Owners of small electric drills, and the makers who fit them, need a keyed drill chuck: a self-centring holder for round-shank bits, sold with its hand key. It goes on hand drills and light bench drills used for wood, plastics and thin steel. The user screws it on, closes it on the bit by hand, tightens it with the key and takes the key out before starting. Drills work among chips and dust, are stored in damp sheds and are dropped, and the chuck is rarely serviced. It must keep its grip while running with no further attention.

The spindle and its retaining screw belong to the drill and can't be changed. The screw goes in from the front, through the opened chuck.

| Subject | Target or limit |
|---|---|
| Bit shanks | Round, 1.5 to 13 mm |
| Spindle | 1/2-20 UNF (ASME B1.1), 12 to 15 mm long, flat shoulder |
| Retaining screw | M6 left-hand, 22 mm under the head; head up to 11 mm across, 5 mm high; at least 6 mm into the spindle |
| Outside diameter | At most 48 mm |
| Length at any opening | At most 80 mm |
| Key, largest dimension | At most 80 mm |
| Mass with key | At most 400 g |
| Force on the key | 100 N, one hand |
| Torque held on a 13 mm shank | At least 4 N m |
| Hand turns, fully open to closed | At most 15 |
| Speed | Up to 3,000 rpm, grip kept with the key out |
| Run-out, 50 mm in front of the chuck | At most 0.3 mm |
| Volume | 100,000 a year |
| Factory cost with key | At most €7 |

## Design

### From a thumb to a gripped bit

The hard case is a 13 mm shank that must hold 4 N m after a 100 N push on a key no larger than 80 mm. Three jaws centre a round shank. They slide in slanted bores, and a nut with a conical thread drives all three. Distances below run from the nose face (z = 0) toward the spindle.

I take friction as 0.12 at the thread, thrust face, jaws and bit, and take off the losses at the key and the nut's collar at the end.

- **Key:** 100 N × 62.75 mm = 6.28 N m.
- **Nut:** 30 teeth driven by 12 give 6.28 × 2.5 = 15.7 N m.
- **Thrust:** the thread's mean radius is 12.9 mm and the thrust face's 16.1 mm. 15.7 / (0.0129 × 0.145 + 0.0161 × 0.12) = 4.13 kN, or 1.38 kN a jaw.
- **Grip:** 1.38 / tan(15° + 6.8°) = 3.44 kN a jaw if the bit moves with the jaws. It is 2.65 kN if they slide on it.
- **Torque held:** 3 × 2.65 kN × 0.12 × 6.5 mm = 6.2 N m at the lower grip.
- **Losses:** the teeth's 870 N acts 3.5 mm outside the key hole and tilts the pilot, which bears with 1,550 N at the hole's mouth and 680 N at its foot, 4.5 mm apart. These rub at 3 mm radius, and the 870 N at the collar's 14 mm. 0.12 × (2,230 N × 3 × 2.5 + 870 N × 14) mm = 3.5 N m at the nut, which leaves 6.2 × 12.2 / 15.7 = 4.8 N m held. The thumb's 100 N, 29.5 mm outside the hole, can add 1,400 N on the pilot and take another 0.5 N m, which leaves 4.3 N m. The force that parts the teeth's sloping flanks, and their friction, aren't in this sum and may use up the 0.3 N m to spare.

### Choices that the limits settle

| Question | Chosen | Alternative | Why it loses |
|---|---|---|---|
| Jaw angle | 15° | 10° | Jaw travel grows from 22 to 33 mm, and the chuck to 81 mm |
| | | 20° | With the nut in the same place, the jaw tails swing out to 23.2 mm radius and the sleeve to 49 mm across; torque held falls below 4 N m |
| Tightening | Geared key between body and nut | Hook spanner on the sleeve | An arm of 75 mm gives 7.5 N m at the nut and holds 3.0 N m; the spindle must also be held |
| Key handle | Arms of 65 and 14 mm | Arms of 47 and 22 mm | 4.5 N m at the key holds only 3.4 N m after losses |
| | | Equal arms, 80 mm in all | 3.8 N m at the key holds only 2.9 N m |
| Thread lead | 2 mm, 11 turns | 1 mm | 22 turns |
| | | 4 mm | Fewer than two thread ridges of a closed jaw engage |
| Body behind the nut | 18 mm waist under a sleeve | Full diameter, bored for the jaws | Adds about 90 g and passes 400 g |

The lead angle is atan(2 / (2π × 12.9)) = 1.4°, far below the friction angle of 6.8°, so the thread locks itself. At 3,000 rpm a jaw pulls outward with less than 0.016 kg × 0.012 m × 314² = 19 N. No spring or lock is needed.

### Jaws that meet at 1.4 mm and open to 13.2 mm

Each jaw is 7.45 mm round in a 7.5 mm bore. Its gripping land lies 0.7 mm from the chuck's axis when closed, between facets at 120° that meet the other jaws. Travel of 22 mm along the chuck opens the lands to 2 × (0.7 + 22 × tan 15°) = 13.2 mm. An unthreaded shoulder then meets the nut and stops the jaw. The thread is shifted by a third of a lead from jaw to jaw, which keeps the tips level.

The closed tips stand 10 mm out of the nose. On a 13 mm shank they lie 11.6 mm inside it, so the bit bore is 13.5 mm wide and 29 mm deep.

### A nut that can't slide over the body

The nut's thread starts at 22.6 mm diameter, but the nose is 30 mm and the thrust flange 36.9 mm. A one-piece ring would need a body in two pieces. A ring cracked in two after pressing would fit, but adds a fracture step. I press two halves with vees in their joints. The joints fall in tooth gaps, so no tooth is split.

The sleeve, pressed on from the rear, holds the halves together. Its 39 mm seat (JS7) on 39.05 mm (js6) is 0.03 to 0.07 mm tight. At the loose end this should hold about 15 N m, an estimate to be tested, against the 2 N m of a hand. The key drives the nut's own teeth, so the sleeve needn't pass its torque to the nut.

### The key and its hole

The key's 6 mm pilot, size S2 of DIN 6349, turns in one of three 6.1 mm holes in the nose. It seats in the drill point, which sets the depth of mesh. The teeth carry 15.7 N m / 18 mm = 870 N.

At the tip of a single key tooth, 2.5 mm above a foot 1.45 mm thick and 5 mm wide, this gives 870 N × 2.5 mm / 1.75 mm³ = 1,240 MPa. The shank is therefore tempered to 48 HRC, for a yield estimated at 1,400 MPa. The nut's teeth are 2.4 mm thick at the foot and see about 400 MPa, which a hardened sintered steel of 800 MPa bears. The key's margin is thin, and the sum leaves out the sharp corner at the tooth's foot. That corner must be rounded and its stress worked out, then the teeth tested under repeated tightening.

The handle is 4.5 mm wire, pinched on both sides of the shank. At the 0.4 mm deep pinch the stress is 5.58 N m / 7.8 mm³ = 715 MPa, against a yield near 900 MPa. The stress that the pinch's notch adds is still to be worked out, and the handle tested with the teeth.

### Room for the drill's own screw

The screw seats 26 mm in front of the rear face. A 22 mm screw therefore enters a 12 mm spindle by 8 mm and a 15 mm one by 11 mm. Its head lies in an 11.5 × 5 mm counterbore behind the bit.

### Materials and processes at 100,000 a year

| Piece | Material | Process | What it asks of the shape |
|---|---|---|---|
| Body | Steel C45 | Turned, drilled, nose induction hardened, bores honed | Jaw bores go into solid metal before the nose is turned; the cone behind the thrust flange is square to them, so the drill comes out square |
| 3 jaws | Bearing steel 100Cr6 | Milled and thread-milled from rod, hardened, ground | Nearly square thread for a disc cutter; rounded run-out at the shoulder |
| 2 nut halves | Sintered steel | Pressed and sintered, threaded as a pair, hardened, seats ground | Tooth gaps open along the pressing direction |
| Sleeve | Steel S355 | Turned from tube, knurled, blackened | Seat and lip bored in one holding |
| Key shank | Steel C45 | Cold headed, teeth milled, drilled, hardened and tempered | Tooth gaps run out clear of shank and pilot |
| Key handle | Alloy steel 42CrMo4 | Tempered wire, cut, pinched in place | Soft enough to pinch |

Cost decides the nut: pressing makes 30 bevel teeth without cutting them. It also decides blackening and oil instead of plating. Wire, tube and rod are bought; there are no bought components.

### Putting it together

1. Grease the jaw bores and slide the jaws tail first through the nose, pushing those already in place back to make room. Level the tips.
2. Grease the threads and the thrust face, and lay the nut halves in the groove from the sides.
3. Press the sleeve on from the rear, up to the nut's shoulder, with no load on the jaw tips.
4. Run the jaws through their stroke and check run-out on a test pin.
5. Push the handle through the key shank and pinch both sides.

### Check against the brief

One need is missed: the model's key has no ejector, and the chuck can't be released without it.

| Target | Verdict |
|---|---|
| Shanks 1.5 to 13 mm | Met: 1.4 to 13.2 mm |
| Spindle | Met: full thread to 16 mm, flat rear face |
| Screw | Met: 8 to 11 mm into the spindle |
| Diameter 48 mm | Met: 42.7 mm over the knurl |
| Length 80 mm | Met: 70 mm closed, 60 mm open |
| Key 80 mm | Met: 79 mm |
| Mass 400 g | Met: 337 g |
| 4 N m from 100 N | Not shown: 4.8 N m after losses at the key and the nut's collar, or 4.3 N m if the thumb tilts the key, both before losses at the tooth flanks; these are to be worked out and the torque tested, as friction decides it |
| 15 turns | Met: 11 |
| Grip kept at 3,000 rpm | To be tested under vibration; by calculation the thread locks itself |
| Run-out 0.3 mm | To be tested; the body is held by its finished spindle end while bores and nose are cut |
| 100,000 a year | To be tested: the processes suit series work, but their output isn't proved |
| €7 | Not costed; served by the pressed nut, headed key and blackened finish; to be priced with the ejector before release |
| Chips, damp and drops | Not shown: chips can enter at the jaw bores, and the body and nut halves are bare steel. Tests must settle whether oil is enough or they need blackening too, and whether the chuck still runs after dust and falls |

Weak spots I accept:

- A 13 mm bit in thick steel may need more than 4.3 N m and slip.
- Large bits must be pushed fully home, because the jaws grip deep inside the nose.
- The key's long arm sweeps 22.5 mm behind the chuck, 42 mm from its axis. Where the drill is wider than that, the key must be turned in short strokes.
- On the smallest bits each jaw's back bears on an estimated 23 mm² of the nose: 3,440 / 23 = 150 MPa before losses, hence the hardening.

Two that stay open:

- The press fit needs close tolerances. At its tightest the sleeve is estimated at up to 345 MPa, against a yield of 355 MPa. That is too close for an estimate, so the sleeve needs a stronger steel.
- The sleeve wall is 0.95 mm under the rear knurl, and the step's wall over the jaw bores thins to 0.6 mm. Both have to be worked out for a drop, and the step for the collar's 870 N.

One I don't accept: nothing ejects a forgotten key, and a starting drill can throw it. The key must get an ejector, sprung with bought wire, that pushes it out of mesh when the hand lets go; the spring's force, its stroke of about 5 mm and its seat in the key have to be worked out, and it adds cost.

design.py (build123d, millimetres) builds the pieces and their assembly, and ends with product, the parts list, where each made piece names the folder of its shop programs. Its other words: bodies: what moves as one, the first standing still; joins: how the copies of a body hold; joints: a tree, each at 0 in the pose drawn; stops: copies that meet at the end of a range; couples: gears, screws, belts and cables; order: each copy with the way it comes from, and how far; show: about six seconds of the product at work; stands: false if it is held, hung or bolted down; mounted: what a wall, door or bench holds; set: formed after fitting; beside: lies by the product; part_of: the larger machine; yearly: how many are made in a year; spec: the ratings, loads, sizes and flows of such a product; aside: pushed off its place meanwhile; tolerances: datums, sizes and fits that matter, by piece.

FILE: design.py
"""Keyed three-jaw drill chuck, 1.5 to 13 mm, 1/2-20 UNF mount, with its key."""
from math import atan2, cos, degrees, radians, tan

from build123d import *


# The chuck's pieces lie about Z, with z = 0 at the nose face and +Z toward the spindle.
EDGE, DRILL_POINT, JIG_DRILL_POINT = 0.5, 140, 118

# Body
NOSE_D, NOSE_L, NOSE_CHAMFER, SEAM, BORE_D = 30, 22.5, 5, 0.4, 13.5
KEY_HOLE_D, KEY_HOLE_L, KEY_HOLE_MOUTH = 6.1, 5.1, 7  # for a DIN 6349 key, size S2, whose pilot seats in the drill point
KEY_HOLE_Z, KEY_HOLE_PLACES = 17.5, (60, 180, 300)
MOUNT_D, MOUNT_PITCH, MOUNT_L = 12.7, 1.27, 20  # 1/2-20 UNF-2B, full thread to 16 deep
MOUNT_CORE_D, MOUNT_CORE_L, MOUNT_MOUTH_D, MOUNT_MOUTH_L = 11.5, 22, 13, 1.5
BORE_L, SCREW_HEAD_D, SCREW_SEAT_Z, PASSAGE_D = 29, 11.5, 34, 6.5  # the drill's M6 x 22 screw lies sunk behind the bit
STEP_D, GROOVE_D, GROOVE_Z = 27.9, 22, 25
THRUST_Z, THRUST_L, WAIST_D = 36, 2, 18
FLANGE_D, FLANGE_Z, FLANGE_END, BOSS_D, BODY_L = 36.9, 56.5, 58.5, 23, 60

# Jaws, closed
JAW_PLACES, JAW_TIP_Z, JAW_TIP_D, LAND_R, FACET_ANGLE = (0, 120, 240), -10, 6.5, 0.7, 120
JAW_ANGLE, JAW_OFFSET, JAW_BORE_D, JAW_D = 15, 2.8, 7.5, 7.45  # the offset is that of the jaw's axis at the nose face
TAIL_Z, SPREAD = 34, 3  # the jaws are turned and threaded as a set, each that much further from the axis
RELIEF_L, RELIEF_ROUND = 1.2, 0.4  # where the thread ends at the stop shoulder

# Conical right-hand thread
LEAD, TURNS, THREAD_R = 2, 11, 4.5  # turns from closed to open; pitch radius at z = 0
ADDENDUM, DEDENDUM = 0.4, 0.75
JAW_GROOVE_W, NUT_GROOVE_W, FLANK_ANGLE = 1.1, 0.8, 6  # modified square form, for disc cutters

# Geared nut
NUT_PLACES = (6, 186)  # the halves are pressed singly and finished as a pair, not cracked from a ring
VEE, VEE_RADII = 0.6, (16.5, 17.5)  # vees key the joints as a crack would, and fit only half A to half B
NUT_D, NUT_TEETH, TOOTH_TIP_D, TOOTH_DROP = 42, 30, 41, 1.2
# Tooth gaps, conjugate to the key's teeth. At each radius: the flank's (half width, distance behind the key's axis), and the root
RING_GAP = {15: (((1.32, 4.8), (0.8, 5.8), (0.6, 6.8)), 7.2), 21.5: (((2.15, 6.3), (1.38, 7.5), (0.77, 8.7)), 9.2)}
RIM_Z, RIM_LAND = 26.7, 0.2  # the flat on which the toothed punch ends
SEAT_D, SEAT_GRIP, LEAD_IN, LEAD_IN_L = 39, 0.05, 0.25, 1  # press fit, 0.03 to 0.07 tight at JS7/js6
COLLAR_D, COLLAR_BORE, END_PLAY = 31, 28, 0.1  # the collar joins the teeth, and runs on the body's step
NUT_THREAD_Z, CUTTER_D, BLUNT_ARC = 26.8, 12, 60  # the thread's thin ends are milled away

# Sleeve
SLEEVE_D, SLEEVE_FRONT_D, SLEEVE_Z, SLEEVE_END, SLEEVE_TAPER, SLEEVE_ROUND = 42.5, 41.5, 28, 58, 2, 2
BAND_STARTS, BAND_W, RECESS = (35.5, 48), 6, 0.15
KNURL_D, KNURL_DEPTH, KNURL_TEETH, KNURL_ROWS = 42.7, 0.3, 112, 3  # DIN 82 RGE 1.2
CHAMBER_D, CHAMBER_Z, CHAMBER_RAMP = 40.2, 53, 2  # room for the jaw tails
LIP_D = 37  # runs on the body's rear flange

# Key, about Z, with z = 0 at the pilot's end
PILOT_D, PILOT_L = 6, 6  # DIN 6349, size S2
PINION_TEETH, PINION_SMALL_D, PINION_D, PINION_CONE_L, PINION_L, PINION_CHAMFER = 12, 14, 17.5, 6.5, 8.5, 0.8
FLANK_R, ROOT_ANGLE, ROOT_DISH, GAP_SPLAY = 4, 16, 0.2, 2  # arc flanks, whose feet point to the apex
SHANK_D, KEY_L = 11.5, 40
HANDLE_D, HANDLE_HOLE_D, HANDLE_L, HANDLE_Z, LONG_ARM = 4.5, 4.6, 79, 34.5, 65
PINCH_AT, PINCH_L, PINCH_DEPTH, PINCH_ROUND, WING_T, WING_H = 7, 3, 0.4, 1, 1, 0.25

SLOPE, FLARE = tan(radians(JAW_ANGLE)), tan(radians(FLANK_ANGLE))
PITCH = LEAD / cos(radians(JAW_ANGLE))  # along a jaw
JAW_PLANE = Plane(Pos(X=JAW_OFFSET) * Rot(Y=JAW_ANGLE))
NUT_Z, SEAT_R, SEAT_Z = NOSE_L + END_PLAY, (SEAT_D + SEAT_GRIP) / 2, (SLEEVE_Z + THRUST_Z) / 2
JAW_TURNS, NUT_TURNS = range(TURNS + 4), range(TURNS - 2, TURNS + 5)  # the turns of the thread that pass through each
SHOULDER_Z = NUT_THREAD_Z - TURNS * LEAD
WAIST_Z = THRUST_Z + THRUST_L + (FLANGE_D - WAIST_D) / 2 * SLOPE  # the flange's back is square to the jaw bores
BANDS = [(z, z + BAND_W) for z in BAND_STARTS]
PINION_TOP = PILOT_L + PINION_L
GAP_PLACES = [(gap + 0.5) * 360 / PINION_TEETH for gap in range(PINION_TEETH)]
APEX_Z = PILOT_L - COLLAR_D / 2  # the pinion's teeth point to where the key's axis meets the chuck's


def cone(z, height):
    """The point (r, z) at a height above the thread's pitch cone."""
    return THREAD_R + z * SLOPE + height, z


def point(d, angle=DRILL_POINT):
    """The length of a drill's point."""
    return d / 2 / tan(radians(angle / 2))


def turned(*profile):
    """A solid of revolution from points (r, z)."""
    with BuildPart() as solid:
        with BuildSketch(Plane.YZ):
            Polygon(*profile, align=None)
        revolve(axis=Axis.Z)
    return solid.part


def drilled(d, depth, angle=DRILL_POINT):
    return turned((0, 0), (d / 2, 0), (d / 2, depth), (0, depth + point(d, angle)))


def first_groove(place):
    """The middle of the first groove of the jaw at that angle: a third of a lead further back from jaw to jaw."""
    return SHOULDER_Z + LEAD * (0.7 + place / 360)


def blunt_ends():
    """Radius, middle and starting angle of the two cuts that take the feather edges off the nut's thread."""
    for face, inward in ((NUT_THREAD_Z, 1), (THRUST_Z, -1)):
        feather = 360 * (face - inward * (LEAD - NUT_GROOVE_W) / 2 - first_groove(0)) / LEAD
        root = cone(max(face, face + inward * NUT_GROOVE_W), DEDENDUM)[0]
        yield root, face + inward * NUT_GROOVE_W / 4, min(feather, feather + inward * BLUNT_ARC) % 360


def coil(r, z, width, side):
    """One turn of conical thread groove whose root starts on -X at (r, z); it opens outward (side 1) or inward (-1)."""
    root, mouth = width / 2, width / 2 + LEAD * FLARE
    with BuildPart() as groove:
        with BuildLine():
            Helix(PITCH, LEAD, r, center=(0, 0, z), cone_angle=JAW_ANGLE)
        with BuildSketch(Plane.XZ):
            Polygon((r, z - root), (r, z + root), (r + side * LEAD, z + mouth), (r + side * LEAD, z - mouth), align=None)
        sweep(is_frenet=True)
    return groove.part.rotate(Axis.Z, 180)


def jaw_back():
    """Points (r, z) about the axis of the spread set: thread crests, relief and stop shoulder."""
    return [cone(z, SPREAD + height) for z, height in (
        (TAIL_Z, ADDENDUM), (SHOULDER_Z + 2 * RELIEF_L, ADDENDUM), (SHOULDER_Z + RELIEF_L, -DEDENDUM),
        (SHOULDER_Z, -DEDENDUM), (SHOULDER_Z, JAW_D / 2))]


def ring_gap():
    """One tooth gap of the nut."""
    with BuildPart() as gap:
        for r, (flank, root) in RING_GAP.items():
            mouth, _, foot = flank
            with BuildSketch(Pos(r, 0, KEY_HOLE_Z) * Plane.YZ.location):
                with BuildLine():
                    ThreePointArc(*flank)
                    mirror(about=Plane.YZ)
                    ThreePointArc(foot, (0, root), (-foot[0], foot[1]))
                    Line(mouth, (-mouth[0], mouth[1]))
                make_face()
        loft()
    return gap.part


def gear_ring(bore, *outline):
    """A ring with the bevel teeth and the collar; the outline runs from the sleeve's shoulder round to the collar's bore."""
    collar = (bore / 2, NUT_THREAD_Z), (bore / 2, NUT_Z), (COLLAR_D / 2, NUT_Z)
    with BuildPart() as ring:
        add(turned(*collar, (TOOTH_TIP_D / 2, NUT_Z + TOOTH_DROP), (NUT_D / 2 - RIM_LAND, RIM_Z), (NUT_D / 2, RIM_Z),
                   (NUT_D / 2, SLEEVE_Z), *outline))
        with PolarLocations(0, NUT_TEETH, start_angle=90):
            add(ring_gap(), mode=Mode.SUBTRACT)
        add(turned(*collar, (COLLAR_D / 2, NUT_THREAD_Z)))
    return ring.part


def nut_side(place):
    """All that lies on one half's side of the nut's two keyed joints."""
    ridge, groove = VEE_RADII if place == NUT_PLACES[0] else VEE_RADII[::-1]
    with BuildPart() as side:
        with BuildSketch():
            Rectangle(NUT_D, 2 * NUT_D, align=(Align.MIN, Align.CENTER))
            for y, mode in ((ridge, Mode.ADD), (-groove, Mode.SUBTRACT)):
                with Locations((0, y)):
                    RegularPolygon(VEE, 4, mode=mode)
        extrude(amount=BODY_L, both=True)
    return side.part


def knurl():
    """One band of diamond knurl: staggered rows of four-sided points."""
    rows = 2 * KNURL_ROWS

    def node(i, j, depth):
        return Vector(KNURL_D / 2 - depth, 0, BAND_W * j / rows).rotate(Axis.Z, 180 * i / KNURL_TEETH)

    faces = []
    for j in range(rows + 1):
        for i in range(j % 2, 2 * KNURL_TEETH, 2):
            foot = [(i - 1, j), (i, j - 1), (i + 1, j), (i, j + 1)]
            faces += [Face(Wire.make_polygon([node(i, j, 0), node(*a, KNURL_DEPTH), node(*b, KNURL_DEPTH)]))
                      for a, b in zip(foot, foot[1:] + foot) if 0 <= min(a[1], b[1]) and max(a[1], b[1]) <= rows]
    faces += [Face(Wire.make_polygon([node(i, j, i % 2 * KNURL_DEPTH) for i in range(2 * KNURL_TEETH)])) for j in (0, rows)]
    return Solid(Shell(faces))


def key_outline():
    return [(0, 0), (PILOT_D / 2 - EDGE, 0), (PILOT_D / 2, EDGE), (PILOT_D / 2, PILOT_L), (PINION_SMALL_D / 2, PILOT_L),
            (PINION_D / 2, PILOT_L + PINION_CONE_L), (PINION_D / 2, PINION_TOP - PINION_CHAMFER),
            (PINION_D / 2 - PINION_CHAMFER, PINION_TOP), (SHANK_D / 2, PINION_TOP),
            (SHANK_D / 2, KEY_L - EDGE), (SHANK_D / 2 - EDGE, KEY_L), (0, KEY_L)]


def flank_foot(z):
    """The point at that height on which a flank of the key's teeth stands."""
    return Vector((z - APEX_Z) * tan(radians(ROOT_ANGLE)), (z - APEX_Z) * tan(radians(GAP_SPLAY)), z)


def pinion_gap():
    """One tooth gap of the key: a dished root between two arcs."""
    with BuildPart() as gap:
        for x, y, z in (flank_foot(PILOT_L - 1), flank_foot(PINION_TOP + 1)):
            with BuildSketch(Plane.XY.offset(z)):
                with BuildLine():
                    mouth = JernArc((x, y), (1, 0), FLANK_R, 60) @ 1
                    mirror(about=Plane.XZ)
                    ThreePointArc((x, y), (x - ROOT_DISH, 0), (x, -y))
                    Line(mouth, (mouth.X, -mouth.Y))
                make_face()
        loft()
    return gap.part


def make_body():
    with BuildPart() as body:
        # Nose, step, nut groove, thrust flange, waist, rear flange and seating boss
        add(turned(
            (0, 0), (NOSE_D / 2 - NOSE_CHAMFER, 0), (NOSE_D / 2, NOSE_CHAMFER), (NOSE_D / 2, NOSE_L - SEAM),
            (NOSE_D / 2 - SEAM, NOSE_L), (STEP_D / 2, NOSE_L), (STEP_D / 2, GROOVE_Z), (GROOVE_D / 2, GROOVE_Z),
            (GROOVE_D / 2, THRUST_Z), (FLANGE_D / 2, THRUST_Z), (FLANGE_D / 2, THRUST_Z + THRUST_L), (WAIST_D / 2, WAIST_Z),
            (WAIST_D / 2, FLANGE_Z), (FLANGE_D / 2, FLANGE_Z), (FLANGE_D / 2, FLANGE_END - EDGE),
            (FLANGE_D / 2 - EDGE, FLANGE_END), (BOSS_D / 2, FLANGE_END), (BOSS_D / 2 - 2 * EDGE, BODY_L), (0, BODY_L)))
        # Bit bore, the seat of the drill's retaining screw, and the spindle thread with room for its run-out
        with Locations(Rot(X=180)):
            CounterBoreHole(SCREW_HEAD_D / 2, BORE_D / 2, BORE_L, SCREW_SEAT_Z)
        with Locations(Pos(Z=BODY_L) * Rot(X=180)):
            add(drilled(MOUNT_CORE_D, MOUNT_CORE_L), mode=Mode.SUBTRACT)
        with Locations((0, 0, BODY_L)):
            CounterBoreHole(MOUNT_D / 2, MOUNT_MOUTH_D / 2, MOUNT_MOUTH_L, MOUNT_L)
            Hole(PASSAGE_D / 2)
        ends = body.faces().sort_by(Axis.Z)
        chamfer([end.inner_wires()[0].edge() for end in (ends[0], ends[-1])], EDGE)
        # Jaw bores and countersunk key holes
        with Locations([Rot(Z=place) * JAW_PLANE.offset(WAIST_Z + JAW_D).location for place in JAW_PLACES]):
            Cylinder(JAW_BORE_D / 2, BODY_L, align=(Align.CENTER, Align.CENTER, Align.MAX), mode=Mode.SUBTRACT)
        with Locations([Rot(Z=place) * Pos(NOSE_D / 2, 0, KEY_HOLE_Z) * Rot(Y=-90) for place in KEY_HOLE_PLACES]):
            add(drilled(KEY_HOLE_D, KEY_HOLE_L, JIG_DRILL_POINT), mode=Mode.SUBTRACT)
            add(turned((0, 0), (KEY_HOLE_MOUTH / 2, 0), (0, KEY_HOLE_MOUTH / 2)), mode=Mode.SUBTRACT)
    return body.part


def make_jaw(place):
    """The jaw for the bore at that angle."""
    with BuildPart() as jaw:
        with BuildSketch(JAW_PLANE):
            Circle(JAW_D / 2)
        extrude(amount=BODY_L, both=True)
        # Gripping land between two facets
        spread = tan(radians(FACET_ANGLE / 2))
        with BuildSketch():
            Polygon((LAND_R, LAND_R * spread), (LAND_R, -LAND_R * spread),
                    (NOSE_D, -NOSE_D * spread), (NOSE_D, NOSE_D * spread), align=None)
        extrude(amount=BODY_L, both=True, mode=Mode.INTERSECT)
        # Tail, crests, the shoulder that meets the nut when the chuck is fully open, and the chamfered tip
        tip = SPREAD + JAW_TIP_D / 2
        with BuildSketch(Pos(X=-SPREAD) * Plane.XZ.location) as outline:
            Polygon((0, TAIL_Z), *jaw_back(), (tip + JAW_D / 2, JAW_TIP_Z + JAW_D / 2), (tip, JAW_TIP_Z), (0, JAW_TIP_Z), align=None)
            fillet(outline.vertices().sort_by_distance(jaw_back()[-2])[0], RELIEF_ROUND)
        revolve(axis=Axis((-SPREAD, 0, 0), (0, 0, 1)), mode=Mode.INTERSECT)
        # Thread segments
        for turn in JAW_TURNS:
            with Locations((-SPREAD, 0)):
                add(coil(*cone(first_groove(place) + (turn - 0.5) * LEAD, SPREAD - DEDENDUM), JAW_GROOVE_W, 1), mode=Mode.SUBTRACT)
    return jaw.part


def make_nut_half(place):
    """The half of the geared nut whose middle lies at that angle."""
    with BuildPart() as nut:
        add(gear_ring(COLLAR_BORE, (SEAT_R, SLEEVE_Z), (SEAT_R, THRUST_Z - LEAD_IN_L), (SEAT_R - LEAD_IN, THRUST_Z),
                      cone(THRUST_Z, -ADDENDUM), cone(NUT_THREAD_Z, -ADDENDUM)))
        add(nut_side(place), mode=Mode.INTERSECT)
        for turn in NUT_TURNS:
            add(coil(*cone(first_groove(place) + turn * LEAD, DEDENDUM), NUT_GROOVE_W, -1), mode=Mode.SUBTRACT)
        for r, z, start in blunt_ends():
            with BuildSketch(Plane.XY.offset(z)):
                SlotArc(Edge.make_circle(r - CUTTER_D / 2, start_angle=start - place, end_angle=start - place + BLUNT_ARC), CUTTER_D)
            extrude(amount=NUT_GROOVE_W / 2, both=True, mode=Mode.SUBTRACT)
    return nut.part


def make_sleeve():
    r, core = SLEEVE_D / 2, KNURL_D / 2 - 2 * KNURL_DEPTH
    (start, front), (rear, end) = BANDS
    with BuildPart() as sleeve:
        # Tapered front, two knurled bands and the recess between them
        add(turned((0, SLEEVE_Z), (SLEEVE_FRONT_D / 2, SLEEVE_Z), (r, SLEEVE_Z + SLEEVE_TAPER), (r, start),
                   (core, start), (core, front), (r, front), (r - RECESS, front + EDGE), (r - RECESS, rear - EDGE),
                   (r, rear), (core, rear), (core, end), (r, end), (r, SLEEVE_END), (0, SLEEVE_END)))
        fillet(sleeve.edges().sort_by(Axis.Z)[-1], SLEEVE_ROUND)
        with Locations((0, 0, start), (0, 0, rear)):
            add(knurl())
        # Lead-in, seat, chamber for the jaw tails, and lip
        add(turned((0, SLEEVE_Z), (SEAT_D / 2 + LEAD_IN, SLEEVE_Z), (SEAT_D / 2, SLEEVE_Z + LEAD_IN_L),
                   (SEAT_D / 2, CHAMBER_Z - CHAMBER_RAMP), (CHAMBER_D / 2, CHAMBER_Z), (CHAMBER_D / 2, FLANGE_Z),
                   (LIP_D / 2, FLANGE_Z), (LIP_D / 2, SLEEVE_END), (0, SLEEVE_END)), mode=Mode.SUBTRACT)
    return sleeve.part


def make_key_shank():
    with BuildPart() as key:
        add(turned(*key_outline()))
        with PolarLocations(0, PINION_TEETH, start_angle=GAP_PLACES[0]):
            add(pinion_gap(), mode=Mode.SUBTRACT)
        with Locations(Pos(Z=HANDLE_Z) * Rot(Y=90)):
            Hole(HANDLE_HOLE_D / 2)
    return key.part


def make_key_handle(pinched=True):
    with BuildPart() as handle:
        with Locations((0, 0, LONG_ARM - HANDLE_L / 2)):
            Cylinder(HANDLE_D / 2, HANDLE_L)
        chamfer(handle.edges().filter_by(GeomType.CIRCLE), EDGE)
        if pinched:
            # Rounded dies dent the rod's skin on each side of the shank, and raise wings that can't pass the hole
            with BuildSketch(Plane.YZ), GridLocations(2 * (HANDLE_D - PINCH_DEPTH), 2 * PINCH_AT, 2, 2):
                RectangleRounded(HANDLE_D, PINCH_L, PINCH_ROUND)
            extrude(amount=HANDLE_D, both=True, mode=Mode.SUBTRACT)
            with Locations((0, 0, -PINCH_AT), (0, 0, PINCH_AT)):
                Box(WING_T, HANDLE_D + 2 * WING_H, PINCH_L)
    return handle.part


CHUCK = Pos(Z=KNURL_D / 2) * Rot(Y=90) * Rot(Z=156)
KEY_TILT = degrees(atan2((PINION_D - SHANK_D) / 2, KEY_L - EDGE - PINION_TOP + PINION_CHAMFER))
KEY = Pos(-22.5, 49.5) * Rot(Z=-10.5) * Rot(X=-90 - KEY_TILT) * Pos(0, -SHANK_D / 2, EDGE - KEY_L)

if __name__ == "__main__":
    assembly = Compound(children=[
        CHUCK * make_body(),  # Body-1
        CHUCK * Rot(Z=JAW_PLACES[0]) * make_jaw(JAW_PLACES[0]),  # Jaw A-1
        CHUCK * Rot(Z=JAW_PLACES[1]) * make_jaw(JAW_PLACES[1]),  # Jaw B-1
        CHUCK * Rot(Z=JAW_PLACES[2]) * make_jaw(JAW_PLACES[2]),  # Jaw C-1
        CHUCK * Rot(Z=NUT_PLACES[0]) * make_nut_half(NUT_PLACES[0]),  # Nut half A-1
        CHUCK * Rot(Z=NUT_PLACES[1]) * make_nut_half(NUT_PLACES[1]),  # Nut half B-1
        CHUCK * make_sleeve(),  # Sleeve-1
        KEY * make_key_shank(),  # Key shank-1
        KEY * Pos(Z=HANDLE_Z) * Rot(Y=90) * make_key_handle(),  # Key handle-1
    ])

GUIDES = {letter: Plane(CHUCK * Rot(Z=place) * JAW_PLANE.location) for letter, place in zip("ABC", JAW_PLACES)}
HALVES = {letter: Plane(CHUCK * Rot(Z=place)) for letter, place in zip("AB", NUT_PLACES)}
LANDS = {letter: Plane(CHUCK * Rot(Z=place) * Pos(LAND_R, 0, JAW_TIP_Z / 4)) for letter, place in zip("ABC", JAW_PLACES)}
THUMB = Plane(KEY * Pos(LONG_ARM - HANDLE_D / 2, 0, HANDLE_Z))
MESH = Plane(CHUCK * Rot(Z=KEY_HOLE_PLACES[1] + 180 / NUT_TEETH) * Pos((COLLAR_D + TOOTH_TIP_D) / 4, 0, NUT_Z + TOOTH_DROP))
OPEN, STROKE = 360 * TURNS, PITCH * TURNS

product = {
    "name": "Keyed drill chuck 13 mm",
    "yearly": 100000,
    "pieces": {
        "Body": {"folder": "body", "material": "steel C45", "finish": "steel"},
        **{f"Jaw {j}": {"folder": f"jaw_{j.lower()}", "material": "bearing steel 100Cr6", "finish": "blackened steel"} for j in GUIDES},
        **{f"Nut half {h}": {"folder": f"nut_half_{h.lower()}", "material": "sintered steel", "finish": "steel"} for h in HALVES},
        "Sleeve": {"folder": "sleeve", "material": "structural steel S355", "finish": "blackened steel"},
        "Key shank": {"folder": "key_shank", "material": "steel C45", "finish": "blackened steel"},
        "Key handle": {"folder": "key_handle", "material": "alloy steel 42CrMo4", "finish": "blackened steel", "set": True},
    },
    "bodies": {"body": ["Body-1"], "sleeve": ["Sleeve-1", "Nut half A-1", "Nut half B-1"],
               **{f"jaw {j}": [f"Jaw {j}-1"] for j in GUIDES}},
    # The nut halves butt, and the sleeve grips them as one ring, not each on its own
    "joins": [["Nut half A-1", "Sleeve-1", "press"], ["Nut half B-1", "Sleeve-1", "press"],
              ["Key handle-1", "Key shank-1", "stake"]],
    "joints": [
        {"name": "sleeve", "type": "hinge", "on": "body", "moves": "sleeve", "at": [SLEEVE_Z, 0, KNURL_D / 2],
         "axis": [-1, 0, 0], "range": [0, OPEN]},
        *[{"name": f"jaw {j}", "type": "slide", "on": "body", "moves": f"jaw {j}", "at": guide.offset(NOSE_L).origin,
           "axis": guide.z_dir, "range": [0, STROKE]} for j, guide in GUIDES.items()]],
    # At a lead angle of 1.4 degrees the thread locks itself and keeps the grip.
    # Each jaw runs in both nut halves in turn; the half named is the one that it stands in when closed
    "couples": [{"follows": f"jaw {j}", "drive": "sleeve", "ratio": PITCH / 360, "between": [f"Jaw {j}-1", f"Nut half {h}-1"]}
                for j, h in zip("ABC", "ABB")],
    "stops": [*[{"joint": f"jaw {j}", "at": 0, "between": [f"Jaw {j}-1", f"Jaw {k}-1"]} for j, k in zip("ABC", "BCA")],
              *[{"joint": f"jaw {j}", "at": STROKE, "between": [f"Jaw {j}-1", f"Nut half {h}-1"]} for j, h in zip("ABC", "ABB")]],
    # Thread, thrust face and jaw bores are greased as they go together
    "order": [
        {"put": ["Body-1"]},
        # Each jaw goes in tail first through the nose, while those before it are pushed back
        *[{"put": [f"Jaw {j}-1"], "from": -guide.z_dir, "travel": 50,
           "aside": {f"Jaw {k}-1": GUIDES[k].z_dir * STROKE for k in GUIDES if k < j}} for j, guide in GUIDES.items()],
        *[{"put": [f"Nut half {h}-1"], "from": side.x_dir, "travel": 22} for h, side in HALVES.items()],
        {"put": ["Sleeve-1"], "from": [1, 0, 0], "travel": 35},
        {"group": "key", "steps": [{"put": ["Key shank-1"]}, {"put": ["Key handle-1"], "from": Plane(KEY).x_dir, "travel": 30}]},
        {"put": ["@key"], "from": [0, 0, 1], "travel": 45}],
    "show": [{"move": {"sleeve": OPEN}, "seconds": 3}, {"move": {"sleeve": 0}, "seconds": 3}],
    "beside": ["Key shank-1", "Key handle-1"],
    "stands": False,
    "mounted": ["Body-1"],  # screwed on the spindle and locked by the drill's left-hand screw
    "part_of": "drill",
    # The press fit alone holds the nut halves together and the sleeve on
    "tolerances": {"Sleeve": {"features": [{"at": [SEAT_D / 2, 0, SEAT_Z], "size": "JS7"}]},
                   **{f"Nut half {h}": {"features": [{"at": [SEAT_R, 0, SEAT_Z], "size": "js6"}]} for h in HALVES}},
    "spec": {"mates": [["Body-1", "1/2-20"]], "grams": 337,  # with the key, which weighs 40 g
             # The three jaws share the push of a hand on the sleeve
             "work": [{"drive": "sleeve", "by": "hand", "out": "jaw A", "travel": 22, "newtons": 500}],
             # A thumb on the key gives 6.3 N m, which passes through 30:12 to the nut and presses each jaw on the bit.
             "loads": [{"on": "Key handle-1", "newtons": 100, "way": THUMB.y_dir, "at": THUMB.origin},
                       {"on": "Nut half B-1", "newtons": 870, "way": MESH.y_dir, "at": MESH.origin},
                       {"joint": "sleeve", "newton_metres": 16},
                       *[{"on": f"Jaw {j}-1", "newtons": 3440, "way": land.x_dir, "at": land.origin} for j, land in LANDS.items()]]},
}
